Hi, I'd like us to do a multi-effects pedalboard for guitarists who play small and medium gigs and are tired of carrying an amp and a bag of pedals. They plug in, pick sounds with their feet, adjust them by hand between songs, and rock a pedal for volume or wah. It's a mid-priced product, so cost counts but it can't feel cheap. Plan on 20,000 a year.

It needs twelve footswitches at least 70 mm apart, each clicking at 10 to 20 N. The pedal should rock at least 10 degrees and stay where the foot leaves it. The player sets its stiffness, from 0.75 N m or less to 2.5 N m or more, without opening the case, even if he has packed nothing for the job. He also swaps volume and wah without taking his foot off. Eight amp settings get a knob each; the rest is done on a screen. People stand on these things, so 1,000 N on any one switch or on the pedal must do no lasting damage. A stray shoe, say 500 N, mustn't crack the screen or come down on the knobs.

Keep it under 5 kg. It has to fit a road-case tray of 620 x 280 mm with 115 mm under the lid, whatever position the pedal is in. It lives on dry stages and in vans, 0 to 50 °C. It runs from the 9 V AC, 2 A adapter we already sell (5.5 x 2.5 mm barrel), and a kicked lead mustn't pull the plug. Sockets: 6.35 mm jacks for guitar, aux, extra pedal, phones, left, right, send and return; XLR for a mic and stereo out; 3.5 mm player in; phono digital out; MIDI in and out on DIN; USB type B; and the 8P8C port in an XLR shell for digital guitars.

---

**Twelve switches and a pedal in 620 mm**

The footprint settles the layout first. Twelve switches in one row at the minimum 70 mm need 11 x 70 = 770 mm between the end centres, so one row is out. I use two rows of six, 79.5 mm apart along the row and 78 mm between rows, with an 80 mm wide treadle at the player's right.

Two rows bring their own problem: a shoe reaching for the rear row must not press the front one. I step the top. The front panel is 34 mm above the case's underside and the rear panel 47 mm, with a 45 degree ramp between. The rear switches also stand on 5 mm risers, so their tops are 18 mm above the front ones.

The risers have a second job. Two bars of 10 mm rod stand 20 mm above the rear panel, between the rear switches and the knobs, to catch a shoe that overshoots. Without risers the rear switch tops would lie 1 mm below these bars and a level sole would land on the bars first. With them, a switch clicks after about 2 mm of travel, still 1.9 mm above the bars.

**A top that people stand on**

1,000 N on one switch decides the top panel. I estimate about 235 MPa beside a rear switch in 2.5 mm steel, which S355 takes at 355 MPa yield. Stress goes with the inverse square of thickness, so 2 mm would see 235 x (2.5/2)² = 367 MPa and yield. ABS at about 40 MPa would need some 6 mm, too thick to mould well, and would give no electrical shield. Aluminium sheet of 3 mm or more could carry the load and weigh much less. I drew the deck in steel for price and stiffness, and it costs me the mass target.

At 20,000 a year the deck is pierced and blanked in a die, folded with one 4 mm inside radius, and powder coated. It includes the rear socket wall and a front lip, which stiffen both long edges.

The underside is one ABS moulding with 2.5 mm walls. A 1 mm steel floor alone would weigh 546 x 231 x 1 mm x 7.85 g/cm³ = 1 kg and still need separate posts. In the moulding, six deep wells reach up to the front panel, six tubes prop the rear panel 18 mm ahead of the rear switches, and a pocket backs the pedal's bracket. ABS grows more than steel: 261 mm x 78 millionths x 30 °C = 0.6 mm at the end screws. The deck's slots leave 0.85 mm each way.

**A stamp outside, 5 N inside**

A small tactile switch is cheap and clicks well, but its button moves 0.3 mm and it can't carry a person. So each footswitch has a steel plunger in a turned brass bush. A return spring starts at 9 N. A softer spring on the plunger's tip presses the tactile switch and takes up the rest of the 4 mm stroke, so the switch sees about 5 N at most. Then the plunger's head lands on a ledge in the bush, and the load goes to the deck. At the click the foot feels 9 + 2.1 x 2.5 + 2.6 = 17 N.

The bush is turned, the plunger cold headed and the riser die cast in zinc. Light pipes beside the switches carry the lamps' light up from the boards.

**A pedal that stays put**

A return spring would fight the wish to leave the pedal anywhere, so friction holds it. The treadle hangs on a bolt through a steel bracket. Five disc springs under the bolt's head clamp two acetal washers, one against the treadle's ear on the head's side, the other against a nut that slides in a hexagon in the far ear. Turning the bolt about 0.8 turn raises the clamp from 140 to 850 N. With two faces, friction of 0.3 and a 5.9 mm mean radius, that is 2 x 0.3 x 140 x 0.0059 = 0.5 N m, up to 3 N m. Disc springs matter here: at about 710 N per mm, 0.06 mm of wear costs only some 40 N.

The bolt's 4.8 mm hexagon socket faces the side of the unit, so a 3/16 inch key reaches it with the case closed. The key snaps into a groove in the base. Its clips flex 0.45 mm over 8.5 mm, a strain of about 1%.

Travel is 13 degrees. The pivot is 61 mm above the floor, and the toe then rises to 102 mm. At 20 degrees it would reach 115.5 mm and touch the lid.

For position I considered a potentiometer. Driven directly, 13 degrees uses about 4% of a 300 degree track, so it would need gearing that wears and rattles. Instead a vane cast on the treadle dips through a slot in the deck and covers more or less of an infrared beam.

Rubber bumpers stop both ends. Pressing hard at the toe squeezes the toe pair and works a thirteenth footswitch, which swaps volume and wah. I estimate 170 N for that, to be tested. At 2.4 degrees past the normal end its plunger lands and takes a stamp.

The treadle is die-cast aluminium, because ears, ribs, bumper sockets and vane then come in one piece. Its ears are machined afterwards. The bracket is stamped in a progressive die.

**Knobs, screen and sockets**

The main board carries the sockets, eight potentiometers, five encoders and the display. Its controls pass 13 mm openings, so the board can go in 2.7 mm forward and slide back until the sockets enter the rear wall. The knobs go on once the case is closed. The window is 6 mm acrylic, 2.3 mm above the display. Sockets, controls, display, key, feet and fasteners are bought. A nylon hook beside the power inlet holds a loop of the adapter's lead.

**Assembly**

Everything builds into the upturned deck: standoffs and light pipes, fascia, window and bars, then footswitches. The bracket follows, with spacer and friction washers, then treadle and bolt. The small boards go in, then the main board with its socket nuts and screws. Base, hook and knobs close it, and feet, labels and key finish it.

**Check against the brief**

- Switch spacing: met, 78 mm at the closest against 70.
- Click force: 17 N by calculation against 10 to 20, but 19 N with a tactile switch at 3.3 N. That leaves 1 N for the springs, so it isn't shown until their tolerance is worked out and set.
- Pedal travel: met, 13 degrees against 10.
- Stiffness, and staying where the foot leaves it: 0.5 to 3 N m if friction is 0.3; to be tested. Adjustment with the case closed and the key on board: met.
- Volume and wah swap: provided; its force is to be tested.
- Eight knobs and a screen: met.
- 1,000 N on a switch: 235 MPa estimated against 355; to be tested.
- 1,000 N on the pedal: I estimate yield from about 1,040 N, almost no margin unless the base's pocket takes a share. That share has to be worked out together with the new deck's thickness (see Mass below). To be tested first.
- 500 N on the screen: it bends about 0.36 mm of the 2.3 mm available; strength to be tested.
- Shoe on the knobs: only partly met. The bars carry 500 N (500 x 150 / 4 over 98 mm³ = 191 MPa against 235) and stand 6 to 7 mm above the knobs, but a toe-down sole can still reach them. Release needs more bars close before and behind the knobs, and the four knobs in front of the screen must move, as no bar fits between them and the window; the places are to be worked out with a tilted shoe, and each bar costs finger room and some 0.1 kg.
- Mass: missed, 5.3 kg against 5. The deck is 2.9 kg of it. It must change to aluminium sheet before release: even at 4 mm it would weigh 2.9 x 4/2.5 x 2.7/7.85 = 1.6 kg, 1.3 kg less. The thickness that 1,000 N on the pedal needs has to be worked out, and a sheet that thick also needs another power switch, longer bushes, plungers and standoffs at the rear switches, longer standoffs at the main board, and shorter skirts on the tone knobs, which clear the fascia by only 0.8 mm now.
- Tray: met, 555 x 250 mm and 102 mm high with the toe up, against 620 x 280 and 115 mm.
- 0 to 50 °C: the base has room to grow lengthwise if the end screws sit true within 0.85 - 0.61 = 0.24 mm, which the moulder has to confirm. From front to back it fits the deck without a gap and grows 230 mm x 78 millionths x 30 °C = 0.5 mm more than the steel, so a hot test must show that its walls give way unharmed. Electronics to be tested.
- Vans: not shown; the whole unit needs a shaking test.
- Adapter: 6 W at 9 V AC is 0.7 A at best, and perhaps 1.1 A with a rectifier's current peaks, against 2 A; to be measured.
- Kicked lead: the hook's hold is to be tested.
- Sockets: all fitted. Power, USB, MIDI, phono and player sockets are held by their solder pins only. What a pulled or kicked plug does to those pins has to be worked out; if they can't bear it, these sockets must be types that fasten to the wall.
- Price: not costed. Parts, tools and assembly have to be priced before release, against a target I still have to ask you for.

Two more weak spots remain. A sole tilted heel-down by 13 degrees or more meets the front row first, so the player has to lift his heel for the rear row. Players must try this; if it bothers them, the rear row needs higher risers, with longer bushes and plungers. The base is a complex moulding, and its warp and clip windows need a toolmaker's review.

The model doesn't have the changes named above yet: it still has the steel deck with its power switch, rear bushes, plungers, standoffs and tone knobs, only the two bars, and the four knobs in front of the screen.

design.py (build123d, millimetres) builds the pieces and their assembly, and ends with product, the parts list, where each made piece names the folder of its shop programs. Its other words: bodies: what moves as one, the first standing still; joins: how the copies of a body hold; joints: a tree, each at 0 in the pose drawn; after: joints that move first; holds_by: the pair that keeps a setting, or hand, or load; lifted: off the floor for this move; stops: copies that meet at the end of a range; followers: pushed along until they touch; springs: their two ends; cables: drawn only; order: each copy with the way it comes from, and how far; show: about six seconds of the product at work; bends: pressed aside as the other moves; yearly: how many are made in a year; spec: the ratings, loads, sizes and flows of such a product. Part 1 of 2:

FILE: design.py
from functools import cache
from math import asin, cos, dist, atan2, degrees, radians, sin, tan

from build123d import *

UP, DOWN = (Align.CENTER, Align.CENTER, Align.MIN), (Align.CENTER, Align.CENTER, Align.MAX)
CUT = Mode.SUBTRACT

BASE_Z, UPPER_Z, LOWER_Z = 71, 24, 37  # the underside; the deck's outer face at its rear and front levels
LENGTH, NOSE, FRONT, REAR = 546, -115, -114, 116  # the deck's lip overlaps the base below the nose
SHEET, BEND_R = 2.5, 4  # the deck takes a stamp of 1,000 N on one switch
DECK_L, RAMP_Y, RAMP_ANGLE = 549, -70, 45
LIP_Z, WALL_Z, WALL_L, SHOULDER_Z = 53.5, 70, 540, 34  # edges of the deck's front lip and socket wall
FRONT_SCREW_Z, REAR_SCREW_Z, SCREW_SLOT = 48, 64.5, (4.6, 3.4)  # slots let the base grow with heat
STATIONS = [130.5 * k for k in range(-2, 3)]  # feet and case screws
RAMP_TOP_Y = RAMP_Y + (LOWER_Z - UPPER_Z) / tan(radians(RAMP_ANGLE))
MITRE = SHEET / 2 * tan(radians(RAMP_ANGLE / 2))
DECK_LINE = [(FRONT - SHEET / 2, LIP_Z), (FRONT - SHEET / 2, LOWER_Z + SHEET / 2), (RAMP_Y + MITRE, LOWER_Z + SHEET / 2),
             (RAMP_TOP_Y + MITRE, UPPER_Z + SHEET / 2), (REAR + SHEET / 2, UPPER_Z + SHEET / 2), (REAR + SHEET / 2, WALL_Z)]

# Treadle: measured from its pivot, +z toward the deck
PIVOT_X, PIVOT_Y, PIVOT_Z, TRAVEL = -240, -23, 12.5, 13
TREADLE_W, HEEL, TOE, END_SAG, TREADLE_R = 80, -94, 128, 6, 8
MAT_T, MAT_INSET, CAST_WALL, CAST_DRAFT, RIM_Z = 1.5, 4, 2.5, 3, -0.5
TREAD_Z, DECK_GAP, LEAN = MAT_T - PIVOT_Z, UPPER_Z - PIVOT_Z, tan(radians(1.5))
PLATE_Z, PARTING_Z = TREAD_Z + CAST_WALL, TREAD_Z + 2
HEEL_STOP_Y, TOE_STOP_Y, RIB_X, CROSS_RIB_Y = -82, 115, 26, 104
BUMPER_D, BUMPER_R, BUMPER_H, TOE_BUMPER_H, BUMPER_STEM, STEM_L = 12, 9, 6, 10, 7, 9  # the stems stand on the floors of their holes
HEEL_SEAT = (LOWER_Z - PIVOT_Z - BUMPER_R + HEEL_STOP_Y * sin(radians(TRAVEL))) / cos(radians(TRAVEL)) + BUMPER_R - BUMPER_H
HEEL_BUMPERS, TOE_BUMPERS = [(x, HEEL_STOP_Y, HEEL_SEAT) for x in (-9, 9)], [(x, TOE_STOP_Y, DECK_GAP - TOE_BUMPER_H) for x in (-RIB_X, RIB_X)]
BEAM_Y, BEAM_H, BEAM_D, BEAM_GAP, HOLDER = 42, 12.7, 5, 6.4, (8, 7, 16.2)  # an infrared beam crosses the vane inside the case
VANE, VANE_SLOT = [(31, 33.5), (32.5, 33.5), (47, 21.5)], (6.5, 24)  # its slanted tip covers 84% of the beam at the toe and 19% at the heel

# Pivot. The bolt's springs clamp the bracket between the left ear and a nut that slides in the right ear
SHANK_D, BOLT_D, BOLT_PITCH, SHANK_L, BOLT_L, BOLT_HEAD, PIVOT_HOLE = 7, 6.35, 1.27, 54, 68, (11, 5.5), 7.2  # 1/4-20 thread, 3/16 socket
BLANK_D, THREAD_L, SOCKET_AF, SOCKET_DEEP = BOLT_D - 0.65 * BOLT_PITCH, BOLT_L - SHANK_L - 1.5, 4.8, 3.2
CHEEK_X, FRICTION_D, FRICTION_T, CHEEK_HOLE, EAR_T, EAR_R, STOCK = 16.5, 16, 3, 9, 6, 9.5, 0.4
EAR_X, EAR_CUTTER, EAR_FLOOR = CHEEK_X + SHEET + FRICTION_T, 6, PLATE_Z + 0.3
EAR_FACES = [(-EAR_X - EAR_T, -1), (-EAR_X, 1)]  # x and side of the left ear's milled faces
NUT_AF, NUT_FLANGE, NUT_POCKET, NUT_EAR_X = 11.1, (14.5, 1.3), 11.2, 27
DISCS, DISC, DISC_H, WASHER_T = 5, (7.2, 14, 0.8), 0.98, 1.6  # DIN 2093 A 14, each squeezed 0.12: 450 N
BOLT_X = -EAR_X - EAR_T - WASHER_T - DISCS * DISC_H  # the plain shank runs from here through both cheeks
BRACKET_L, BRACKET_W, BRACKET_CORNER, CHEEK_W, BRACKET_Z = 48, 25, 3, 24, UPPER_Z + SHEET
CHEEK = [(CHEEK_W / 2, -SHEET), (CHEEK_W / 2, BRACKET_Z - PIVOT_Z), (3, BRACKET_Z - PIVOT_Z + 7.5)]
SPACER_D, SPACER_WALL, SPACER_L = 12, 1.5, 2 * CHEEK_X - 0.1
BRACKET_SCREWS, CLINCH_HOLE = [(x, y) for x in (-6, 6) for y in (-17, 17)], 5.4

# Footswitches: heights from the seat of the bush
SWITCH_X = [-149.5 + 79.5 * k for k in range(6)]
RISER_D, RISER_H = 22, 5  # the rear row stands on risers, so that a level sole works it above the guard handles
ROWS = [(-96, LOWER_Z), (-18, UPPER_Z - RISER_H)]  # y and seat
SWITCHES = [(x, y, z) for y, z in ROWS for x in SWITCH_X]
ACTUATORS = SWITCHES + [(PIVOT_X, PIVOT_Y + TOE_STOP_Y, UPPER_Z)]  # the last one stands under the treadle's toe
STROKE, LAMP_AT, SCREW_AT = 4, (-14, 10), (-15, 0)  # lamp and standoff beside each switch
LAMP_HOLE = 3
BUSH_D, BUSH_H, BUSH_M, BUSH_PITCH, BUSH_END = 16, 14, 12, 1, -11  # M12 x 1; the collar is knurled for holding
RELIEF_D, RELIEF_W, CHAMFER, LOCK_T = 10.6, 1.5, 0.5, 0.5
GUIDE_D, SEAT_D, SEAT_Z, CUP_D, CUP_Z = 6.35, 8.5, 2, 10.3, 9  # stem guide, spring seat and the head's stop
HEAD_D, HEAD_H, HEAD_R, STEM_D, STEM_END, SPIGOT_D, SPIGOT_TIP, SPIGOT_L = 10, 6, 1.5, 6.2, -13.2, 3.9, 3.4, 2  # the spigot's root grips its spring
HEAD_Z, GROOVE_D, GROOVE_W = CUP_Z + STROKE, 5, 0.75  # groove for a DIN 6799 clip, size 5
TACT_H, CLICK = 4.3, 0.3
TACT_PINS = [(x, y, 1.2) for y in (2.5, -2.5) for x in (-6.25, 6.25)]  # x, y, hole
TOE_GAP = DECK_GAP - PLATE_Z - HEAD_Z - HEAD_H
OVERTRAVEL = round(degrees(asin((TOE_GAP + STROKE) / (TOE_STOP_Y + HEAD_D / 2 - HEAD_R))), 1)  # until the toe's plunger lands on its bush

# Boards
BOARD, BOARD_R, LONG_POST, SHORT_POST, PIN_PLAY, SCREW_HOLE = 1.6, 2, 25, 14, 0.3, 3.5
REAR_POST, BOARD_Z, PEDAL_Z = LONG_POST - RISER_H, UPPER_Z + SHORT_POST, UPPER_Z + LONG_POST
RETURN_SPRING = dict(wire=0.8, outer=8.2, active_coils=4, free_length=14.5, fitted_length=HEAD_Z - SEAT_Z)  # 9 to 19 N
CONTACT_SPRING = dict(wire=0.45, outer=4.7, active_coils=4, free_length=7.7, fitted_length=LONG_POST - TACT_H + STEM_END)  # 0.3 to 5.3 N
STRIP_BOX, STRIP_PLUG = (-172, -16, 258, 6), (40, -5)
STRIP_HOLES = [(x + SCREW_AT[0], -SCREW_AT[1]) for x in SWITCH_X]
PEDAL_BOX, PEDAL_SCREWS, PEDAL_PLUG = (-15, -128, 15, -32), [(-9, -62), (9, -100)], (6, -76)  # parts' side toward the deck
HOLDERS = [Location((s * BEAM_GAP / 2, -BEAM_Y), 90 - 90 * s) for s in (-1, 1)]  # lamp and receiver on the pedal board
HOLDER_PINS = [(HOLDER[0] - 2, y, 1) for y in (-1.27, 1.27)]
MAIN_BOX = (-205, 6, 262, 115.5)
MAIN_SCREWS = [(-195, 78), *[(x, 107) for x in (-115, -5, 81, 191, 252)], *[(x, 14) for x in (-195, -80, 30, 120, 180, 252)]]
MAIN_PLUGS, PLUG_H = {"front": (62, 13), "rear": (32, 25), "treadle": (-190, 40)}, 5.7

# Controls and display; the input pads and the microphone's trim are switched by the processor, from the menu
POTS = [(-165 + 32 * k, 70) for k in range(8)]
DISPLAY_X, DISPLAY_Y, DISPLAY_GAP, DISPLAY_HOLE = 180, 69, 3, 2.8
ENCODERS = [(DISPLAY_X - 45 + 30 * k, 25) for k in range(4)] + [(DISPLAY_X + 72, DISPLAY_Y)]
POT_PINS = [(x, -7.5, 1.1) for x in (-2.5, 0, 2.5)]
ENCODER_PINS = POT_PINS + [(-2.5, 7, 1.1), (2.5, 7, 1.1)]
POT_LUGS, ENCODER_LUGS = [(-4.8, 0, 2.3), (4.8, 0, 2.3)], [(-5.6, 0, 2.7), (5.6, 0, 2.7)]
POT_H, ENCODER_H, SHAFT_D, SHAFT_FLAT, FLAT_L = 25, 26.5, 6, 4.5, 7  # 6 mm D shafts, their ends above the board
TONE_KNOB_D, EDIT_KNOB_D, KNOB_H, KNOB_WALL, KNOB_HOLE = 20, 17, 11.5, 1.8, 13
RIB_R, RIB_BITE = 0.5, 0.2  # crush ribs in a knob's bore
DISPLAY_SCREWS = [(x, y) for x in (-44, 44) for y in (-32.5, 32.5)]  # 128 x 64 module, 93 x 70
DISPLAY_PINS, HEADER_PIN = [(-39 + 2.54 * k, 32.5, 1) for k in range(20)], 0.64
DISPLAY_CUT, WINDOW, WINDOW_DRAFT = (85, 56), (108, 66, 6), 0.6  # 1,000 N bends the window by 0.7; the display lies 2.3 below it
WINDOW_SCREWS, WINDOW_HOLE = [(x, y) for x in (-47.5, 47.5) for y in (-24, 24)], 3.6
FASCIA_BOX, FASCIA_R, FASCIA_T = (-190, 8, 268, 112), 4, 0.5
HANDLE_X, HANDLE_Y, HANDLE_L, HANDLE_H, HANDLE_D, HANDLE_R, HANDLE_TAP, HANDLE_DRILL = (-53, 180), 2, 150, 20, 10, 10, 7, 9.5
POWER_X, POWER_Z, POWER_L, POWER_W, POWER_RIM, POWER_DEPTH, POWER_TILT = 252, 50, 21, 15, 2, 12.5, 10  # snap-in rocker switch
POWER_CUT_L, POWER_CUT_W, POWER_PANEL_MIN, POWER_PANEL_MAX = 19.2, 13, 0.8, 2.5
POWER_TAB_W, POWER_TAB_L, POWER_TABS = 4.8, 7.5, [[0, 0], [7, 0]]
POWER_CUT, POWER_PADS = (POWER_CUT_L + 0.2, POWER_CUT_W, 0.4), [(POWER_X + x, 86, 1.2) for x, _ in POWER_TABS]

# Sockets: body (width, length, height), axis height, nose (d, length), wall opening, terminals (x, behind the front, hole)
XLR_PINS = [(-3.8, 14, 1.6), (3.8, 14, 1.6), (0, 10, 1.6)]
JACK_PINS = [*[(x, y, 1.5) for y in (10.57, 22) for x in (-6.35, 0, 6.35)], (-7, 3, 1.9), (7, 3, 1.9)]  # the last two are pegs
MIDI_PINS = [(x, y, 1.4) for x, y in ((-7.5, 12.5), (0, 12.5), (7.5, 12.5), (-5, 15), (5, 15))]
USB_PINS = [(1.25, 15, 1), (-1.25, 15, 1), (-1.25, 13, 1), (1.25, 13, 1), (-6, 10.3, 2.3), (6, 10.3, 2.3)]
SOCKETS = {
    "Jack socket": ((18, 30, 17), 8.5, (11, 2), 11.4, JACK_PINS),  # 6.35 mm plug
    "Player socket": ((6.1, 12.1, 5), 2.5, (5, 2), 12, [(2.3, 3.2, 1.4), (2.3, 10.2, 1.4), (-2.3, 11.3, 1.4)]),  # 3.5 mm plug
    "XLR output": ((25, 20, 25), 12.5, (21.7, 2), 22, XLR_PINS),
    "XLR input": ((25, 20, 25), 12.5, (21.7, 2), 22, XLR_PINS),
    "Phono socket": ((10, 10, 13), 7, (8.3, 9), 16, [(0, 2.5, 2.5), (0, 7, 1.7)]),
    "MIDI socket": ((21, 16, 20), 10, (16, 2), 17, MIDI_PINS),  # five-pin DIN
    "USB socket": ((12, 16, 11), 5.5, (0, 2), (14, 13), USB_PINS),  # type B
    "Guitar port": ((25, 30, 25), 12.5, (21.7, 2), 22, [(1.27 * k - 4.45, 24 + 2.54 * (k % 2), 1) for k in range(8)]),  # 8P8C in an XLR shell
    "Power socket": ((9, 14.5, 11), 6.5, (0, 2), 12, [(0, 13.7, 3), (0, 7.7, 3)]),  # 5.5 x 2.5 barrel
}
FLANGED, FLANGE_SCREWS, FLANGE_HOLE = ("XLR output", "XLR input", "Guitar port"), [(9.9, 9.9), (-9.9, -9.9)], 3.2  # XLR A-series pattern
JACK_BORE, FERRULE_D, FERRULE_PITCH, FERRULE_L = 6.45, 9.5, 0.79, 6.5  # a 3/8-32 ferrule nut draws each jack against the wall
PORTS = {"link": ("Guitar port", -192), "pedal": ("Jack socket", -170), "guitar": ("Jack socket", -150), "aux": ("Jack socket", -130),
         "phones": ("Jack socket", -100), "left": ("Jack socket", -80), "right": ("Jack socket", -60), "send": ("Jack socket", -40),
         "return": ("Jack socket", -20), "player": ("Player socket", 10), "xlr left": ("XLR output", 34), "xlr right": ("XLR output", 62),
         "mic": ("XLR input", 100), "spdif": ("Phono socket", 124), "midi in": ("MIDI socket", 151), "midi out": ("MIDI socket", 174),
         "usb": ("USB socket", 204), "power": ("Power socket", 232)}

# Base: depths from its underside
WALL, DRAFT, NOSE_R, FLANGE = 2.5, 1, 17, 6
FLUTE_Y, FLUTE_MOUTH, FLUTE_FLOOR, FLUTE_DEEP = [96.5 - 30 * k for k in range(7)], 17.5, 7, 5
FEET, FOOT_SEAT = [(x, y) for y in (-91, 106) for x in STATIONS], (13.5, 0.6)
LAND_W, LAND_DEEP, WELL_DRAFT = 2, 0.8, 2  # the step round each well
TO_LOWER, TO_UPPER, TO_BOARD = BASE_Z - LOWER_Z - SHEET, BASE_Z - UPPER_Z - SHEET, BASE_Z - BOARD_Z - BOARD  # well depths
CHANNEL = [(-171, 55.5, 24), (-126, 55.5, 28), (-90, 55.5, 24), (-32, 55.5, 24), (-1, 45.5, 28), (27, 55, 24), (105, 61.5, 28)]
CHANNEL_W, CHANNEL_DEEP, MOUTH_R = 22, 19, 8
POCKET_X, POCKET_RIB_PITCH, PROP_Y = -236, 12.5, -36
WELLS = [*[(x, -67.5, 0, 41, 25, 10, TO_LOWER, 6) for x in SWITCH_X],  # x, y, angle, length, width, corner, depth, mouth radius
         (POCKET_X, PIVOT_Y, 0, 57, 31, 0, TO_UPPER - SHEET, MOUTH_R), (160.5, 27, 0, 47, 23, 11.5, 24, 7),
         *[(x, y, 0, 25, 25, 12.5, deep, MOUTH_R) for x, y, deep in ((-235, 60.5, 17), (215, 62, TO_BOARD))],
         *[(x, y, 0, d, d, d / 2, TO_BOARD if d > 24 else CHANNEL_DEEP + 2, MOUTH_R) for x, y, d in CHANNEL],
         *[((a[0] + b[0]) / 2, (a[1] + b[1]) / 2, degrees(atan2(b[1] - a[1], b[0] - a[0])), dist(a[:2], b[:2]) + CHANNEL_W,
            CHANNEL_W, CHANNEL_W / 2, CHANNEL_DEEP, MOUTH_R) for a, b in zip(CHANNEL, CHANNEL[1:])]]
KEY_AF, KEY_X, KEY_Y, KEY_LONG, KEY_SHORT, KEY_R, KEY_BED = 4.76, -167, 15, 74, 26, 6, 5.4
DIMPLES, DIMPLE_R, DIMPLE_DEEP = [(KEY_X - 81, KEY_Y), (KEY_X, KEY_Y - 31.5)], 14, 7
CLIPS, CLIP_W = [*[Location((KEY_X - 10.5 - 27 * k, KEY_Y)) for k in range(3)], Location((KEY_X, KEY_Y - 15), 90)], 5
CLIP_DEEP = 10.5  # arms this long strain 1% as the key passes
CLIP = [(3, -CLIP_DEEP), (3, -3.3), (2.3, -2.1), (2.3, -1.7), (3, -0.3), (4, -0.3), (4.1, -CLIP_DEEP)]  # across the groove, with barb and lead-in
PILOT, BOSS_W, BOSS_L = 2.3, 6, 10.5  # for 2.9 tapping screws
LABELS, LABEL_R, LABEL_T = {"rating": (21.5, -25.5, 194, 39), "serial": (20, 4.5, 96, 14)}, 0.5, 0.2
HOOK_T, HOOK_H, HOOK_AT, HOOK_R, HOOK_HOLE = 2, 9, (-13.5, 6), 5.8, 3.2


def face(x, y, z):
    """A place on the deck's side of the product: +z points out of the deck."""
    return Location((x, y, z), (180, 0, 0))


def port(name):
    """Where a socket stands on the main board: against the wall if it is fastened there, else at the board's edge or behind its long nose."""
    kind, x = PORTS[name]
    y = REAR if kind in (*FLANGED, "Jack socket") else min(MAIN_BOX[3], REAR + SHEET - SOCKETS[kind][2][1])
    return Location((x, y, 0), 180)


def on_wall(x, z):
    """A place on the outside of the rear wall: +z points out of it."""
    return Location((x, REAR + SHEET, z), (-90, 0, 0))


def spots(place, points):
    return [(*tuple((place * Pos(x, y)).position)[:2], *hole) for x, y, *hole in points]


def plate(box, radius):
    x0, y0, x1, y1 = box
    with Locations(((x0 + x1) / 2, (y0 + y1) / 2)):
        RectangleRounded(x1 - x0, y1 - y0, radius)


def outline(length, width, corner):
    if corner <= 0:
        Rectangle(length, width)
    elif 2 * corner < width - 0.01:
        RectangleRounded(length, width, corner)
    elif length > width:
        SlotOverall(length, width)
    else:
        Circle(corner)


def terminals(points):
    """Flat tags and lugs are drawn round"""
    for x, y, hole in points:
        with Locations((x, y)):
            Cylinder((hole - PIN_PLAY) / 2, 3.5, align=DOWN)


# ---------------------------------------------------------------- base
@cache
def well(length, width, corner, depth, mouth, wall):
    """The hollow of a trumpet-mouthed well, or with wall its outside."""
    shrink, top = mouth - wall, -LAND_DEEP - wall
    with BuildPart() as plug:
        with BuildSketch(Plane.XY.offset(top)):
            outline(length - 2 * shrink, width - 2 * shrink, corner and corner - shrink)
        extrude(amount=-(depth - WALL - LAND_DEEP), taper=WELL_DRAFT)
        with BuildSketch(Plane.XY.offset(top)):
            outline(length + 2 * LAND_W, width + 2 * LAND_W, corner and corner + LAND_W)
        extrude(amount=1)
        fillet(plug.faces().filter_by(Plane.XY).sort_by(Axis.Z)[1].inner_wires()[0].edges(), shrink)
    return plug.part


def wells(wall):
    return [Location((x, y), angle) * well(*sizes, wall) for x, y, angle, *sizes in WELLS]


def key_line():
    with BuildLine() as line:
        FilletPolyline((-KEY_LONG, 0), (0, 0), (0, -KEY_SHORT), radius=KEY_R)
    return line.wire()


def key_trough(half, depth):
    with BuildPart() as trough:
        with BuildSketch():
            make_face(key_line().offset_2d(half).edges())
        extrude(amount=-depth, taper=DRAFT)
    return Pos(KEY_X, KEY_Y) * trough.part


def tub(profile, inset):
    """A side profile drawn out between the two fluted, drafted ends."""
    x, edge = LENGTH / 2 - inset, []
    for y in FLUTE_Y:
        edge += [(x, y + FLUTE_MOUTH / 2), (x - FLUTE_DEEP, y + FLUTE_FLOOR / 2), (x - FLUTE_DEEP, y - FLUTE_FLOOR / 2), (x, y - FLUTE_MOUTH / 2)]
    with BuildPart() as end:
        with BuildSketch():
            Polygon((x, REAR + 9), *edge, (x, FRONT - 9), (x + 20, FRONT - 9), (x + 20, REAR + 9), align=None)
        extrude(amount=BASE_Z, dir=(sin(radians(DRAFT)), 0, -cos(radians(DRAFT))))
    with BuildPart() as body:
        extrude(profile, amount=LENGTH / 2 + 5, both=True)
        add([end.part, end.part.mirror(Plane.YZ)], mode=CUT)
    return body.part


CREST_Y, CREST_CUT = RAMP_TOP_Y + 2 * MITRE, BEND_R * tan(radians(RAMP_ANGLE / 2))
RIM = [(REAR, BEND_R - TO_UPPER), (REAR - BEND_R, -TO_UPPER), (CREST_Y + CREST_CUT, -TO_UPPER), (CREST_Y + MITRE - CREST_CUT, CREST_CUT - TO_UPPER),
       (RAMP_Y + 3 * MITRE, -TO_LOWER), (FRONT + BEND_R, -TO_LOWER), (FRONT, BEND_R - TO_LOWER)]  # the end walls stand on the deck
REBATE = BASE_Z - LIP_Z - 0.5
CASE_SCREWS = [(FRONT, FRONT_SCREW_Z - BASE_Z), (REAR, REAR_SCREW_Z - BASE_Z)]

@cache
def base_outside():
    with BuildSketch(Plane.YZ) as side:
        Polygon((FRONT, -REBATE), (NOSE, -REBATE), (NOSE, 0), (REAR, 0), *RIM, align=None)
        fillet(side.vertices().group_by(Axis.Y)[-1].sort_by(Axis.X)[0], NOSE_R)
        fillet(side.vertices().group_by(Axis.Y)[-1].sort_by(Axis.X)[-1], 1.5)
    with BuildPart() as body:
        add(tub(side.sketch, 0))
        for hollow in wells(0):
            add(hollow, mode=CUT)
        for s in (-1, 1):  # ribs across the pocket under the pivot
            with BuildSketch(Plane.XY.offset(WALL + SHEET - TO_UPPER)):
                with Locations((POCKET_X + s * POCKET_RIB_PITCH / 2, PIVOT_Y)):
                    Rectangle(1.9, 18)
            extrude(amount=TO_UPPER - SHEET - WALL - MOUTH_R, taper=0.6)
        with Locations(*FEET):
            Cylinder(FOOT_SEAT[0] / 2, FOOT_SEAT[1], align=DOWN, mode=CUT)
        with Locations(*[(x, y, DIMPLE_R - DIMPLE_DEEP) for x, y in DIMPLES]):
            Sphere(DIMPLE_R, mode=CUT)
        add(key_trough(3.1, KEY_BED), mode=CUT)
        for clip in CLIPS:  # a free-standing clip at each side of the key
            with BuildSketch(clip):
                Rectangle(CLIP_W + 2.2, 10.6)
            extrude(amount=-CLIP_DEEP, taper=DRAFT, mode=CUT)
            with BuildSketch(Plane(clip * Plane.YZ.location)):
                Polygon(*CLIP, align=None)
                mirror(about=Plane.YZ)
            extrude(amount=CLIP_W / 2, both=True)
    return body.part

@cache
def base_room():
    lean = tan(radians(DRAFT)) * 2
    with BuildSketch(Plane.YZ) as side:
        Polygon((FRONT + WALL, -WALL), (REAR - WALL, -WALL), (REAR - WALL + FLANGE * lean, -FLANGE), (REAR, -FLANGE), (REAR, -TO_UPPER),
                (FRONT, -TO_UPPER), (FRONT, BEND_R - TO_LOWER), (FRONT + WALL - 0.5, BEND_R - TO_LOWER), align=None)
        fillet(side.vertices().group_by(Axis.Y)[-1].sort_by(Axis.X)[0], NOSE_R - WALL - 1)
    with BuildPart() as room:
        add(tub(side.sketch, WALL))
        for outside in wells(WALL):
            add(outside, mode=CUT)
        with Locations(*[(x, y, DIMPLE_R - DIMPLE_DEEP) for x, y in DIMPLES]):
            Sphere(DIMPLE_R + WALL, mode=CUT)
        add(key_trough(5.3, KEY_BED + 2.2), mode=CUT)
        for clip in CLIPS:
            with BuildSketch(clip):
                Rectangle(CLIP_W + 6.6, 15)
            extrude(amount=-CLIP_DEEP - 2, taper=DRAFT, mode=CUT)
            with BuildSketch(Plane(clip * Plane.YZ.location)):  # the window that frees the barbs
                Polygon((0, -CLIP_DEEP - 3), (CLIP[0][0], -CLIP_DEEP - 3), *CLIP[1:3], (0, CLIP[2][1]), align=None)
                mirror(about=Plane.YZ)
            extrude(amount=CLIP_W / 2, both=True)
        for y, z in CASE_SCREWS:  # screw bosses
            with BuildSketch(Plane.XY.offset(z - BOSS_W / 2)):
                with Locations(*[(x, y) for x in STATIONS]):
                    Rectangle(BOSS_W, 2 * BOSS_L)
            extrude(amount=BOSS_W / 2 - z, taper=-0.6, mode=CUT)
        with Locations(*[(x, NOSE, 0) for x in STATIONS]):  # ribs that tie the front bosses to the floor
            Box(1.5, 2 * NOSE_R + 6, 2 * WALL, align=DOWN, mode=CUT)
        with Locations(*[(x, PROP_Y, -WALL) for x in SWITCH_X]):  # tubes that prop the floor against the deck
            Cone(4.5, 5, TO_UPPER - WALL, align=DOWN, mode=CUT)
            Cone(3.4, 2.9, TO_UPPER - WALL, align=DOWN)
    return room.part


def base_pilots(y, z):
    with BuildPart() as pins:
        with Locations(*[(x, y, z) for x in STATIONS]):
            Cylinder(PILOT / 2, 2 * (BOSS_L - 1.2), rotation=(90, 0, 0))
    return pins.part


@cache
def make_base():
    with BuildPart() as base:
        add(base_outside())
        add(base_room(), mode=CUT)
        add([base_pilots(y, z) for y, z in CASE_SCREWS], mode=CUT)
    return base.part


def make_label(which):
    with BuildPart() as label:
        with BuildSketch():
            RectangleRounded(*LABELS[which][2:], LABEL_R)
        extrude(amount=LABEL_T)
    return label.part


def make_cord_hook():
    (x, y), mid = HOOK_AT, HOOK_T / 2
    with BuildLine() as line:
        loop = CenterArc((x, y), HOOK_R, 15, 190)
        knee = loop @ 0 - loop % 0 * ((loop @ 0).Y - mid) / (loop % 0).Y
        FilletPolyline(loop @ 0, knee, (6, mid), radius=2.5)
    with BuildPart() as hook:
        with BuildSketch():
            make_face(line.wire().offset_2d(mid).edges())
        extrude(amount=HOOK_H / 2, both=True, taper=0.6)
        Cylinder(HOOK_HOLE / 2, 3 * HOOK_T, rotation=(90, 0, 0), mode=CUT)
    return hook.part


# ---------------------------------------------------------------- deck but for its edges
HANDLE_SCREWS = [(x + s * HANDLE_L / 2, HANDLE_Y) for x in HANDLE_X for s in (-1, 1)]
STRIP_SCREWS = [(x + SCREW_AT[0], y + SCREW_AT[1], LOWER_Z if y < RAMP_Y else UPPER_Z) for x, y, _ in SWITCHES]
LAMPS = [(x + LAMP_AT[0], y + LAMP_AT[1], LOWER_Z if y < RAMP_Y else UPPER_Z) for x, y, _ in SWITCHES]
AT_PIVOT = face(PIVOT_X, PIVOT_Y, 0)
LONG_POSTS = STRIP_SCREWS[:len(SWITCH_X)] + [(x, y, UPPER_Z) for x, y in spots(AT_PIVOT, PEDAL_SCREWS)]
REAR_POSTS, SHORT_POSTS = STRIP_SCREWS[len(SWITCH_X):], [(x, y, UPPER_Z) for x, y in MAIN_SCREWS]
KNOB_CUTS = [(x, y, KNOB_HOLE) for x, y in POTS + ENCODERS] + [(DISPLAY_X, DISPLAY_Y, DISPLAY_CUT)]  # wide, so that the board slides to the wall
WINDOW_TAPS = spots(Pos(DISPLAY_X, DISPLAY_Y), WINDOW_SCREWS)
FASCIA_CUTS = KNOB_CUTS + [(x, y, WINDOW_HOLE) for x, y in WINDOW_TAPS]
DECK_CUTS = [*KNOB_CUTS, *[(x, y, BUSH_M + 0.2) for x, y, _ in ACTUATORS], *[(x, y, LAMP_HOLE) for x, y, _ in LAMPS],  # x, y, diameter or window
             *[(x, y, 4.2) for x, y, _ in LONG_POSTS + REAR_POSTS + SHORT_POSTS],
             *[(x, y, 4.5) for x, y in HANDLE_SCREWS + spots(AT_PIVOT, BRACKET_SCREWS)], (PIVOT_X, PIVOT_Y + BEAM_Y - 2, VANE_SLOT),
             *[(PIVOT_X + s * (CHEEK_X + (SHEET - BEND_R) / 2), PIVOT_Y, (SHEET + BEND_R + 1, CHEEK_W + 2)) for s in (-1, 1)]]
PORT_AXES = [(kind, x, BOARD_Z + BOARD + SOCKETS[kind][1]) for kind, x in PORTS.values()]
WALL_CUTS = [*[(x, z, SOCKETS[kind][3]) for kind, x, z in PORT_AXES], *[(x, REAR_SCREW_Z, SCREW_SLOT) for x in STATIONS], (POWER_X, POWER_Z, POWER_CUT)]
WALL_DRILLS = [(x - u, z + v, FLANGE_HOLE) for kind, x, z in PORT_AXES if kind in FLANGED for u, v in FLANGE_SCREWS]
LIP_CUTS = [(x, FRONT_SCREW_Z, SCREW_SLOT) for x in STATIONS]


def openings(cuts, mode=Mode.ADD):
    """Round holes, and windows with R1 corners unless they give another radius."""
    for x, y, size in cuts:
        with Locations((x, y)):
            RectangleRounded(*(*size, 1)[:3], mode=mode) if isinstance(size, tuple) else Circle(size / 2, mode=mode)


def make_deck():
    with BuildPart() as deck:
        with BuildSketch(Plane.YZ):
            with BuildLine():
                FilletPolyline(*DECK_LINE, radius=BEND_R + SHEET / 2)
            trace(line_width=SHEET)
        extrude(amount=DECK_L / 2, both=True)
        with BuildSketch():
            openings(DECK_CUTS + [(x, y, 3) for x, y in WINDOW_TAPS])
        extrude(amount=BASE_Z, mode=CUT)
        with Locations(*[(s * DECK_L / 2, REAR, SHOULDER_Z) for s in (-1, 1)]):
            Box(DECK_L - WALL_L, 3 * SHEET, BASE_Z, align=UP, mode=CUT)
        for y, cuts in ((FRONT, LIP_CUTS), (REAR + SHEET, WALL_CUTS + WALL_DRILLS)):
            with BuildSketch(Plane.XZ.offset(-y)):
                openings(cuts)
            extrude(amount=SHEET, mode=CUT)
    return deck.part


def make_fascia():
    with BuildPart() as fascia:
        with BuildSketch():
            plate(FASCIA_BOX, FASCIA_R)
            openings(FASCIA_CUTS, CUT)
        extrude(amount=FASCIA_T)
    return fascia.part


def make_window():
    length, width, height = WINDOW
    with BuildPart() as window:
        with BuildSketch():
            RectangleRounded(length, width, 4)
        extrude(amount=height, taper=WINDOW_DRAFT)
        fillet(window.edges().group_by(Axis.Z)[-1], 2)
        with Locations(*WINDOW_SCREWS):
            Cone(WINDOW_HOLE / 2 + 0.1, WINDOW_HOLE / 2, height, align=UP, mode=CUT)
    return window.part


def make_handle():
    half, top = HANDLE_L / 2, HANDLE_H - HANDLE_D / 2
    with BuildPart() as handle:
        with BuildLine(Plane.XZ):
            FilletPolyline((-half, 0), (-half, top), (half, top), (half, 0), radius=HANDLE_R)
        with BuildSketch(Location((-half, 0, 0))):
            Circle(HANDLE_D / 2)
        sweep()
        with Locations((-half, 0), (half, 0)):
            Cylinder(2, HANDLE_TAP, align=UP, mode=CUT)  # M4
            Cylinder(1.65, HANDLE_DRILL, align=UP, mode=CUT)
    return handle.part


def make_knob(d):
    """Its origin is where the shaft's end bears."""
    skirt = KNOB_WALL - KNOB_H
    with BuildPart() as knob:
        with Locations((0, 0, skirt)):
            Cone(d / 2, d / 2 - 0.7, KNOB_H, align=UP)
            fillet(knob.edges().sort_by(Axis.Z)[-1], 1)
            Cone(d / 2 - KNOB_WALL, d / 2 - 0.6 - KNOB_WALL, -skirt, align=UP, mode=CUT)
        Cone(4.2, 4.4, FLAT_L - 0.5, align=DOWN)
        fillet(knob.edges().filter_by_position(Axis.Z, -0.01, 0.01).filter_by(GeomType.CIRCLE), 0.5)
        with Locations((0, 0, skirt)):
            with PolarLocations(d / 2 - 0.6, 12):  # grip ribs
                Cone(1, 0.3, KNOB_H - 2, align=UP)
        with BuildSketch():  # its ribs press a 6 mm D shaft against the flat
            Circle(SHAFT_D / 2 + 0.02)
            with Locations((0, SHAFT_FLAT)):
                Rectangle(SHAFT_D + 1, SHAFT_D, mode=CUT)
            with PolarLocations(SHAFT_D / 2 + RIB_R - RIB_BITE, 3, 180, 270):
                Circle(RIB_R, mode=CUT)
        extrude(amount=-FLAT_L, taper=-0.6, mode=CUT)
    return knob.part


def make_tone_knob():
    with BuildPart() as knob:
        add(make_knob(TONE_KNOB_D))
        with Locations((0, -5, KNOB_WALL)):  # pointer
            Box(1, 5, 0.8, mode=CUT)
    return knob.part


def make_edit_knob():
    return make_knob(EDIT_KNOB_D)


# ---------------------------------------------------------------- footswitch
def turned(profile):
    with BuildPart() as body:
        with BuildSketch(Plane.XZ):
            Polygon(*profile, align=None)
        revolve(axis=Axis.Z)
    return body.part


def make_bush():
    r, m, c = BUSH_D / 2, BUSH_M / 2, CHAMFER
    with BuildPart() as bush:
        add(turned([(0, BUSH_END), (m - 2 * c, BUSH_END), (m, BUSH_END + 2 * c), (m, -RELIEF_W), (RELIEF_D / 2, -RELIEF_W), (RELIEF_D / 2, 0),
                    (r, 0), (r, BUSH_H - c), (r - c, BUSH_H), (0, BUSH_H)]))
        for d, z in ((GUIDE_D, BUSH_END), (SEAT_D, SEAT_Z), (CUP_D, CUP_Z)):
            with Locations((0, 0, BUSH_H)):
                Cylinder(d / 2, BUSH_H - z, align=DOWN, mode=CUT)
    return bush.part


def make_plunger():
    with BuildPart() as plunger:
        with Locations((0, 0, HEAD_Z)):
            Cylinder(HEAD_D / 2, HEAD_H, align=UP)
            fillet(plunger.edges().sort_by(Axis.Z)[-1], HEAD_R)
            Cylinder(STEM_D / 2, HEAD_Z - STEM_END, align=DOWN)
        with Locations((0, 0, STEM_END)):
            Cone(SPIGOT_TIP / 2, SPIGOT_D / 2, SPIGOT_L, align=DOWN)
        with Locations((0, 0, BUSH_END - GROOVE_W)):
            add(ring(GROOVE_D, HEAD_D, GROOVE_W), mode=CUT)
    return plunger.part


def make_riser():
    bore = BUSH_M / 2 + 0.1
    return turned([(bore, 0), (RISER_D / 2, 0), (RISER_D / 2 - 0.1, 1.5), (BUSH_D / 2 + 0.5, RISER_H), (bore + 0.15, RISER_H)])


def make_spring(sizes):
    return ring(sizes["outer"] - 2 * sizes["wire"], sizes["outer"], sizes["fitted_length"])


# ---------------------------------------------------------------- treadle
def tread_outline(inset):
    half = TREADLE_W / 2 - inset
    heel, toe = HEEL + inset + END_SAG, TOE - inset - END_SAG / 2
    with BuildSketch() as tread:
        with BuildLine():
            ThreePointArc((-half, heel), (0, HEEL + inset), (half, heel))
            Line((half, heel), (half, toe))
            ThreePointArc((half, toe), (0, TOE - inset), (-half, toe))
            Line((-half, toe), (-half, heel))
        make_face()
        fillet(tread.vertices(), TREADLE_R - inset)
    return tread.sketch


@cache
def treadle_casting():
    ear = [(EAR_R * -cos(radians(a)), EAR_R * sin(radians(a))) for a in (20, 65, 115, 160)]
    with BuildPart() as casting:
        draft = (RIM_Z - PARTING_Z) * tan(radians(CAST_DRAFT))
        for sections, mode in (([(TREAD_Z, 1), (PARTING_Z, 0), (RIM_Z, draft)], Mode.ADD), ([(PLATE_Z, CAST_WALL + draft), (RIM_Z, CAST_WALL)], CUT)):
            loft([Pos(0, 0, z) * tread_outline(inset) for z, inset in sections], ruled=True, mode=mode)
        for x in (-RIB_X, RIB_X):  # two long ribs, which rise to the ears
            add(Pos(x, 0) * blade([(HEEL + 5, -1), (-30, 0), (-7, 2), (7, 5), (90, 5), (TOE_STOP_Y - 5.5, 1)], 1.8))
        add(Location((0, CROSS_RIB_Y), 90) * blade([(-RIB_X, -2), (RIB_X, -2)], 1.3))
        add(Pos(-EAR_X - EAR_T / 2, 0) * blade(ear, EAR_T / 2 + 2 * STOCK))
        add(Pos(NUT_EAR_X, 0) * blade(ear, EAR_T / 2))
        add(blade(VANE, 2.3))
        for x, y, z in HEEL_BUMPERS + TOE_BUMPERS:
            with Locations((x, y, z)):
                Cone(6.3 + (z - PLATE_Z) * LEAN, 6.3, z - PLATE_Z, align=DOWN)
                Cone(BUMPER_STEM / 2 - STEM_L * 2 * LEAN, BUMPER_STEM / 2, STEM_L, align=DOWN, mode=CUT)
        floors = casting.faces().filter_by(lambda f: abs(f.center().Z - PLATE_Z) < 0.01 and f.area > 200)
        fillet(floors.edges(), 0.8)
        for x in (-TREADLE_W / 2, TREADLE_W / 2):  # the bolt with its springs passes through one side, drill and broach through the other
            with BuildSketch(Plane.YZ.offset(x)):
                Polygon((-6.5, PLATE_Z + 1), (6.5, PLATE_Z + 1), (9, 1), (-9, 1), align=None)
            extrude(amount=2 * CAST_WALL, both=True, mode=CUT)
    return casting.part


def blade(top, half):
    """A drafted rib that stands on the treadle's plate, under the line top (y, z)."""
    (y0, z0), (y1, z1), peak = top[0], top[-1], max(z for _, z in top) + 1
    tip = half - (peak - PLATE_Z) * LEAN
    with BuildPart() as rib:
        with BuildSketch(Plane.YZ):
            Polygon((y0 - (z0 - PLATE_Z) * 2 * LEAN, PLATE_Z), *top, (y1 + (z1 - PLATE_Z) * 2 * LEAN, PLATE_Z), align=None)
        extrude(amount=half, both=True)
        with BuildSketch(Plane.XZ):
            Polygon((-half, PLATE_Z), (half, PLATE_Z), (tip, peak), (-tip, peak), align=None)
        extrude(amount=TOE, both=True, mode=Mode.INTERSECT)
    return rib.part


def make_treadle():
    with BuildPart() as treadle:
        add(treadle_casting())
        for x, side in EAR_FACES:
            with Locations((x + side * EAR_CUTTER / 2, 0, EAR_FLOOR)):
                Box(EAR_CUTTER, 2 * EAR_R + 4, 3 * EAR_R, align=UP, mode=CUT)
        with BuildSketch(Plane.YZ):
            Circle(PIVOT_HOLE / 2)
        extrude(amount=-EAR_X - EAR_T, mode=CUT)
        with BuildSketch(Plane.YZ):
            RegularPolygon(NUT_POCKET / 2, 6, major_radius=False)
        extrude(amount=NUT_EAR_X + EAR_T, mode=CUT)
    return treadle.part


def make_tread_mat():
    with BuildPart() as mat:
        extrude(tread_outline(MAT_INSET), amount=MAT_T)
    return mat.part


def make_bumper(height=BUMPER_H):
    with BuildPart() as bumper:
        Cone(BUMPER_D / 2, BUMPER_D / 2 - height / 10, height, align=UP)
        with BuildSketch(Plane.XZ):
            with Locations((0, height - BUMPER_R)):
                Circle(BUMPER_R)
            Rectangle(2 * BUMPER_R, 2 * (height - BUMPER_R / 2))
            split(bisect_by=Plane.YZ)
        revolve(axis=Axis.Z, mode=Mode.INTERSECT)
        Cone(BUMPER_STEM / 2 - 0.25, BUMPER_STEM / 2 + 0.25, STEM_L, align=DOWN)
    return bumper.part


def make_toe_bumper():
    return make_bumper(TOE_BUMPER_H)

def make_friction_washer():
    """Its neck is pushed into a cheek as the bolt's bearing, and the nose beyond it carries the spacer tube."""
    bore, neck = PIVOT_HOLE / 2, CHEEK_HOLE / 2 + 0.05
    return turned([(bore, FRICTION_T), (FRICTION_D / 2 - 0.05, FRICTION_T), (FRICTION_D / 2, 0), (neck, 0), (neck, -SHEET),
                   (neck - 0.1, -SHEET), (neck - 0.15, -SHEET - 2), (bore, -SHEET - 2)])


def make_pivot_bolt():
    head_d, head_h = BOLT_HEAD
    with BuildPart() as bolt:
        Cylinder(head_d / 2, head_h, align=UP)
        fillet(bolt.edges().sort_by(Axis.Z)[-1], 0.5)
        Cylinder(SHANK_D / 2, SHANK_L, align=DOWN)
        Cylinder(BLANK_D / 2, BOLT_L, align=DOWN)
        with Locations((0, 0, -BOLT_L)):
            Cylinder(BOLT_D / 2, THREAD_L, align=UP)
        with BuildSketch(Plane.XY.offset(head_h)):
            RegularPolygon(SOCKET_AF / 2, 6, major_radius=False)
        extrude(amount=-SOCKET_DEEP, mode=CUT)
    return bolt.part

def make_bracket():
    """Its cheeks stand through slots in the deck."""
    axis = BRACKET_Z - PIVOT_Z
    with BuildPart() as bracket:
        with BuildSketch(Plane.XZ):
            with BuildLine():
                x = CHEEK_X + SHEET / 2
                FilletPolyline((-x, axis + EAR_R), (-x, -SHEET / 2), (x, -SHEET / 2), (x, axis + EAR_R), radius=BEND_R + SHEET / 2)
            trace(line_width=SHEET)
        extrude(amount=CHEEK_W / 2, both=True)
        with BuildSketch(Plane.YZ):
            Polygon(*CHEEK, *[(-y, z) for y, z in CHEEK[::-1]], align=None)
        extrude(amount=2 * CHEEK_X, both=True, mode=Mode.INTERSECT)
        with BuildSketch() as web:
            Rectangle(BRACKET_W, BRACKET_L)
            chamfer(web.vertices(), BRACKET_CORNER)
            openings([(x, y, CLINCH_HOLE) for x, y in BRACKET_SCREWS], CUT)
        extrude(amount=-SHEET)
        with Locations((0, 0, axis)):
            Cylinder(CHEEK_HOLE / 2, 4 * CHEEK_X, rotation=(0, 90, 0), mode=CUT)
    return bracket.part


def make_spacer_tube():
    return ring(SPACER_D - 2 * SPACER_WALL, SPACER_D, SPACER_L)


# ---------------------------------------------------------------- bare boards
DISPLAY = face(DISPLAY_X, DISPLAY_Y, 0)


def board(box, screws, holes):
    with BuildPart() as card:
        with BuildSketch():
            plate(box, BOARD_R)
            openings([*[(x, y, SCREW_HOLE) for x, y in screws], *holes], CUT)
        extrude(amount=BOARD)
    return card.part


def make_switch_strip():
    """Its parts' side faces the deck."""
    return board(STRIP_BOX, STRIP_HOLES, [p for x in SWITCH_X for p in spots(Pos(x, 0), TACT_PINS)])


def make_pedal_board():
    return board(PEDAL_BOX, PEDAL_SCREWS, spots(Pos(0, -TOE_STOP_Y), TACT_PINS) + [p for at in HOLDERS for p in spots(at, HOLDER_PINS)])


def make_main_board():
    """Chips and sockets face the base; controls and display face the deck."""
    pins = [*[p for name, (kind, _) in PORTS.items() for p in spots(port(name), SOCKETS[kind][4])],
            *[p for x, y in POTS for p in spots(face(x, y, 0), POT_PINS + POT_LUGS)],
            *[p for x, y in ENCODERS for p in spots(face(x, y, 0), ENCODER_PINS + ENCODER_LUGS)]]
    display = spots(DISPLAY, DISPLAY_PINS + [(x, y, DISPLAY_HOLE) for x, y in DISPLAY_SCREWS])
    return board(MAIN_BOX, MAIN_SCREWS, pins + display + POWER_PADS)


# ---------------------------------------------------------------- bought parts
def ring(bore, outside, height):
    with BuildPart() as body:
        Cylinder(outside / 2, height, align=UP)
        Hole(bore / 2)
    return body.part


def make_nut(d, flats, height, collar=0):
    with BuildPart() as nut:
        with BuildSketch():
            RegularPolygon(flats / 2, 6, major_radius=False)
        extrude(amount=height)
        Cylinder(0.47 * flats, height + collar, align=UP)
        Hole(d / 2)
    return nut.part


def make_pan_screw(d, length, head_d, head_h):
    with BuildPart() as screw:
        Cylinder(head_d / 2, head_h, align=UP)
        fillet(screw.edges().sort_by(Axis.Z)[-1], head_h / 2)
        Cylinder(d / 2, length, align=DOWN)
        with Locations(*[Location((0, 0, head_h), a) for a in (0, 90)]):
            Box(d, d / 4, head_h, mode=CUT)
    return screw.part


def make_lock_nut():
    with BuildPart() as nut:
        add(make_nut(BOLT_D, NUT_AF, 6.5, 1.8))
        add(ring(BOLT_D, *NUT_FLANGE))
    return nut.part


def make_disc_spring():
    bore, outside, thick = DISC
    return turned([(outside / 2, 0), (outside / 2, thick), (bore / 2, DISC_H), (bore / 2, DISC_H - thick)])


def make_jack_nut():
    with BuildPart() as nut:
        add(make_nut(JACK_BORE, 14, 2.5))
        with Locations((0, 0, -FERRULE_L)):
            add(ring(JACK_BORE, FERRULE_D, FERRULE_L))
    return nut.part


def make_sensor_holder():
    """A 5 mm lamp or phototransistor that looks along -x out of a black holder."""
    with BuildPart() as holder:
        Box(*HOLDER, align=(Align.MIN, Align.CENTER, Align.MIN))
        terminals(HOLDER_PINS)
        with Locations(Location((0, 0, BEAM_H), (0, 90, 0))):
            Cylinder(BEAM_D / 2, 3, align=UP, mode=CUT)
            with Locations((0, 0, 3)):
                Sphere(BEAM_D / 2 - 0.1)
    return holder.part


def make_power_housing():
    with BuildPart() as housing:
        with Locations((0, 0, POWER_RIM / 2)):
            Box(POWER_L, POWER_W, POWER_RIM)
        fillet(housing.edges().filter_by(Axis.Z), 1)
        chamfer(housing.faces().sort_by(Axis.Z)[-1].edges(), 0.5)
        with Locations((0, 0, -POWER_DEPTH / 2)):
            Box(POWER_CUT_L - 0.3, POWER_CUT_W - 0.3, POWER_DEPTH)
        with BuildSketch(Plane.XZ):  # snap wedges at both ends; their slopes take every panel thickness
            end = POWER_CUT_L / 2 - 0.2
            Polygon((end, -POWER_PANEL_MIN), (end + 0.75, -POWER_PANEL_MAX - 0.4), (end, -POWER_DEPTH * 0.65), align=None)
            mirror(about=Plane.YZ)
        extrude(amount=POWER_CUT_W * 0.22, both=True)
        with Locations((0, 0, -2.5 - POWER_L / 10)):  # well for the rocker
            Box(POWER_CUT_L - 2.3, POWER_CUT_W - 1.7, POWER_L, align=(Align.CENTER, Align.CENTER, Align.MIN), mode=Mode.SUBTRACT)
        with Locations(Location((0, 0, POWER_RIM / 2), (90, 0, 0))):
            Cylinder(0.65, POWER_CUT_W - 0.8, mode=Mode.SUBTRACT)  # the rocker's pivots snap in here
        with Locations(*[(x, y, -POWER_DEPTH - POWER_TAB_L / 2) for x, y in POWER_TABS]):
            Box(0.8, POWER_TAB_W, POWER_TAB_L)
        with Locations(*[Location((x, y, -POWER_DEPTH - POWER_TAB_L * 0.6), (0, 90, 0)) for x, y in POWER_TABS]):
            Cylinder(POWER_TAB_W / 7, 2, mode=Mode.SUBTRACT)
    return housing.part


def make_power_rocker():
    r, slope = POWER_CUT_L / 2 - 1.3, tan(radians(POWER_TILT))
    top = POWER_RIM / 2 + 0.3  # height of the V's bottom above the pivot
    with BuildPart() as level:
        with BuildSketch(Plane.XZ):
            Circle(r)
            Polygon((0, top), (r, top + r * slope), (r, -2), (-r, -2), (-r, top + r * slope), align=None, mode=Mode.INTERSECT)
        extrude(amount=POWER_CUT_W / 2 - 1, both=True)
        with Locations(Location((0, 0, 0), (90, 0, 0))):
            Cylinder(0.6, POWER_CUT_W - 0.9)
        with BuildSketch(Plane(Location((0.55 * r, 0, top + 0.55 * r * slope), (0, -POWER_TILT, 0)))):
            Rectangle(r * 0.4, 0.6)  # I: on
        extrude(amount=-0.2, mode=Mode.SUBTRACT)
        with BuildSketch(Plane(Location((-0.55 * r, 0, top + 0.55 * r * slope), (0, POWER_TILT, 0)))):
            Circle(r * 0.2)  # O: off
            Circle(r * 0.2 - 0.5, mode=Mode.SUBTRACT)
        extrude(amount=-0.2, mode=Mode.SUBTRACT)
    with BuildPart() as rocker:
        with Locations(Location((0, 0, POWER_RIM / 2), (0, -POWER_TILT, 0))):
            add(level.part)
    return rocker.part


def make_clinch_nut():
    with BuildPart() as nut:
        Cylinder(7.9 / 2, 2, align=UP)
        Cylinder(CLINCH_HOLE / 2, 0.9, align=DOWN)
        Hole(2)
    return nut.part


def make_plunger_clip():
    with BuildPart() as clip:
        add(ring(GROOVE_D, 11, 0.7))
        with BuildSketch():
            Polygon((0, 0), (1.4, -2.05), (5.5, -2.05), (5.5, 2.05), (1.4, 2.05), align=None)
        extrude(amount=0.7, mode=CUT)
    return clip.part


def make_hex_key():
    with BuildPart() as key:
        with BuildSketch(Plane.YZ.offset(-KEY_LONG)):
            RegularPolygon(KEY_AF / 2, 6, major_radius=False)
        sweep(path=key_line())
    return key.part


def make_foot():
    with BuildPart() as foot:
        Cone(6, 5.2, 3.5, align=UP)
        fillet(foot.edges().sort_by(Axis.Z)[-1], 0.9)
    return foot.part


def make_light_pipe(post):
    with BuildPart() as pipe:
        Cone(2, 1.4, 1, align=UP)
        Cylinder(LAMP_HOLE / 2 - 0.02, post - 1.5, align=DOWN)
        with PolarLocations(LAMP_HOLE / 2 - 0.1, 4):  # crush ribs
            Cylinder(0.2, 3, align=DOWN)
    return pipe.part


def make_switch_body():
    with BuildPart() as body:
        Box(13.4, 5.9, 1.2, align=UP)
        Box(12, 12, 3.5, align=UP)
        terminals(TACT_PINS)
        with Locations((0, 0, 2.7 - CLICK)):
            Cylinder(3.5, 2, align=UP, mode=CUT)
    return body.part


def make_switch_button():
    with BuildPart() as button:
        with Locations((0, 0, TACT_H)):
            Cylinder(3.4, TACT_H - 2.7, align=DOWN)
    return button.part


def make_control_body(width, length, height, bush, pins, lugs):
    """A potentiometer or encoder, standing on the board."""
    with BuildPart() as body:
        Box(width, length, height, align=UP)
        with BuildSketch():
            Rectangle(2 * lugs[1][0] + lugs[1][2], lugs[1][2])
            with Locations(*{(0, y / 2) for _, y, _ in pins}):
                Rectangle(6, 8.5)
        extrude(amount=1.5)
        terminals(pins + lugs)
        Cylinder(3.5, height + bush, align=UP)
        with Locations((0, 0, 4)):
            Cylinder(SHAFT_D / 2 + 0.05, 20, align=UP, mode=CUT)
    return body.part


def make_control_shaft(height, flat):
    with BuildPart() as shaft:
        with Locations((0, 0, height)):
            Cylinder(SHAFT_D / 2, height - 4, align=DOWN)
        with Locations((0, SHAFT_FLAT, height)):
            Box(SHAFT_D, SHAFT_D, flat, align=DOWN, mode=CUT)
    return shaft.part


def make_socket(kind):
    (width, length, height), axis, (nose, nose_l), _, pins = SOCKETS[kind]
    with BuildPart() as socket:
        Box(width, length, height, align=(Align.CENTER, Align.MIN, Align.MIN))
        terminals(pins)
        if nose:
            with Locations(Location((0, 0, axis), (90, 0, 0))):
                Cylinder(nose / 2, nose_l, align=UP)
        with BuildSketch(Plane.XZ.offset(nose_l if nose else 0)):  # the room that the plug enters
            with Locations((0, axis)):
                if kind in ("USB socket", "Guitar port"):
                    Rectangle(*((8.45, 7.8) if kind == "USB socket" else (11.9, 8.5)))
                else:
                    bore, core = {"Jack socket": (JACK_BORE, 0), "Player socket": (3.6, 0), "XLR output": (19.3, 0), "XLR input": (19.3, 15.7),
                                  "Phono socket": (3.3, 0), "MIDI socket": (13.8, 11.8), "Power socket": (6.4, 2.45)}[kind]
                    Circle(bore / 2)
                    if core:
                        Circle(core / 2, mode=CUT)
                    if kind[:3] in ("XLR", "MID"):
                        with PolarLocations(3.8, 3, 180, 270) if kind[:3] == "XLR" else PolarLocations(3.5, 5, 180, 225):
                            Circle(1.2 if kind[:3] == "XLR" else 0.75, mode=CUT if kind == "XLR output" else Mode.ADD)
        extrude(amount=3 - length - (nose_l if nose else 0), mode=CUT)
        with Locations(Location((0, -nose_l, axis), (-90, 0, 0))):
            if kind == "Jack socket":
                Cylinder(FERRULE_D / 2, FERRULE_L + 0.5, align=UP, mode=CUT)
            if kind == "Guitar port":  # the room for the plug's shell
                Cylinder(19.3 / 2, 18, align=UP, mode=CUT)
            if kind in FLANGED:
                with Locations(*[(u, -v, nose_l) for u, v in FLANGE_SCREWS]):
                    Cylinder(PILOT / 2, 9, align=UP, mode=CUT)
    return socket.part


def make_display_board():
    with BuildPart() as card:
        with BuildSketch():
            Rectangle(93, 70)
            openings([*[(x, y, 3) for x, y in DISPLAY_SCREWS], *DISPLAY_PINS], CUT)
        extrude(amount=-BOARD)
    return card.part


def make_display_screen():
    with BuildPart() as screen:
        Box(83, 50, 7.6, align=UP)
        with Locations((0, 0, 7.6)):
            Box(72, 40, 1, mode=CUT)
    return screen.part


def make_display_header():
    with BuildPart() as header:
        with Locations(*[(x, y) for x, y, _ in DISPLAY_PINS]):
            Box(2.54, 2.54, 2.5, align=UP)
        with Locations(*[(x, y, -3) for x, y, _ in DISPLAY_PINS]):
            Box(HEADER_PIN, HEADER_PIN, 11, align=UP)
    return header.part


if __name__ == "__main__":
    pivot, on_base, on_board = Pos(PIVOT_X, PIVOT_Y, PIVOT_Z), Pos(0, 0, BASE_Z), Pos(0, 0, BOARD_Z + BOARD)
    along = lambda x: pivot * Location((x, 0, 0), (0, 90, 0))  # on the pivot's axis, +z toward +x
    switches, pedal_board = [face(*p) for p in ACTUATORS], face(PIVOT_X, PIVOT_Y, PEDAL_Z)
    nut_seats = [face(x, y, (LOWER_Z if y < RAMP_Y else UPPER_Z) + SHEET + LOCK_T) for x, y, _ in ACTUATORS]
    pots, encoders = [face(x, y, BOARD_Z) for x, y in POTS], [face(x, y, BOARD_Z) for x, y in ENCODERS]
    display = Pos(0, 0, BOARD_Z) * DISPLAY
    sockets = lambda kind: [on_board * port(name) * part for part in [make_socket(kind)] for name in PORTS if PORTS[name][0] == kind]
    copies = lambda part, places: [place * part for place in places]
    lift = lambda places, z: [place * Pos(0, 0, z) for place in places]
    rear_screws = [on_wall(x, REAR_SCREW_Z) for x in STATIONS]
    front_screws = [Location((x, FRONT - SHEET, FRONT_SCREW_Z), (90, 0, 0)) for x in STATIONS]
    bracket_screws = [face(x, y, UPPER_Z) for x, y in spots(AT_PIVOT, BRACKET_SCREWS)]
    display_screws = [display * Pos(x, y) for x, y in DISPLAY_SCREWS]
    posts = [(LONG_POST, LONG_POSTS), (REAR_POST, REAR_POSTS), (SHORT_POST, SHORT_POSTS)]
    inner_screws = [Pos(x, y, z + post + BOARD) for post, places in posts for x, y, z in places]
    discs = [along(BOLT_X + (k + 1) * DISC_H) * Rot(180, 0, 0) if k % 2 == 0 else along(BOLT_X + k * DISC_H) for k in range(DISCS)]
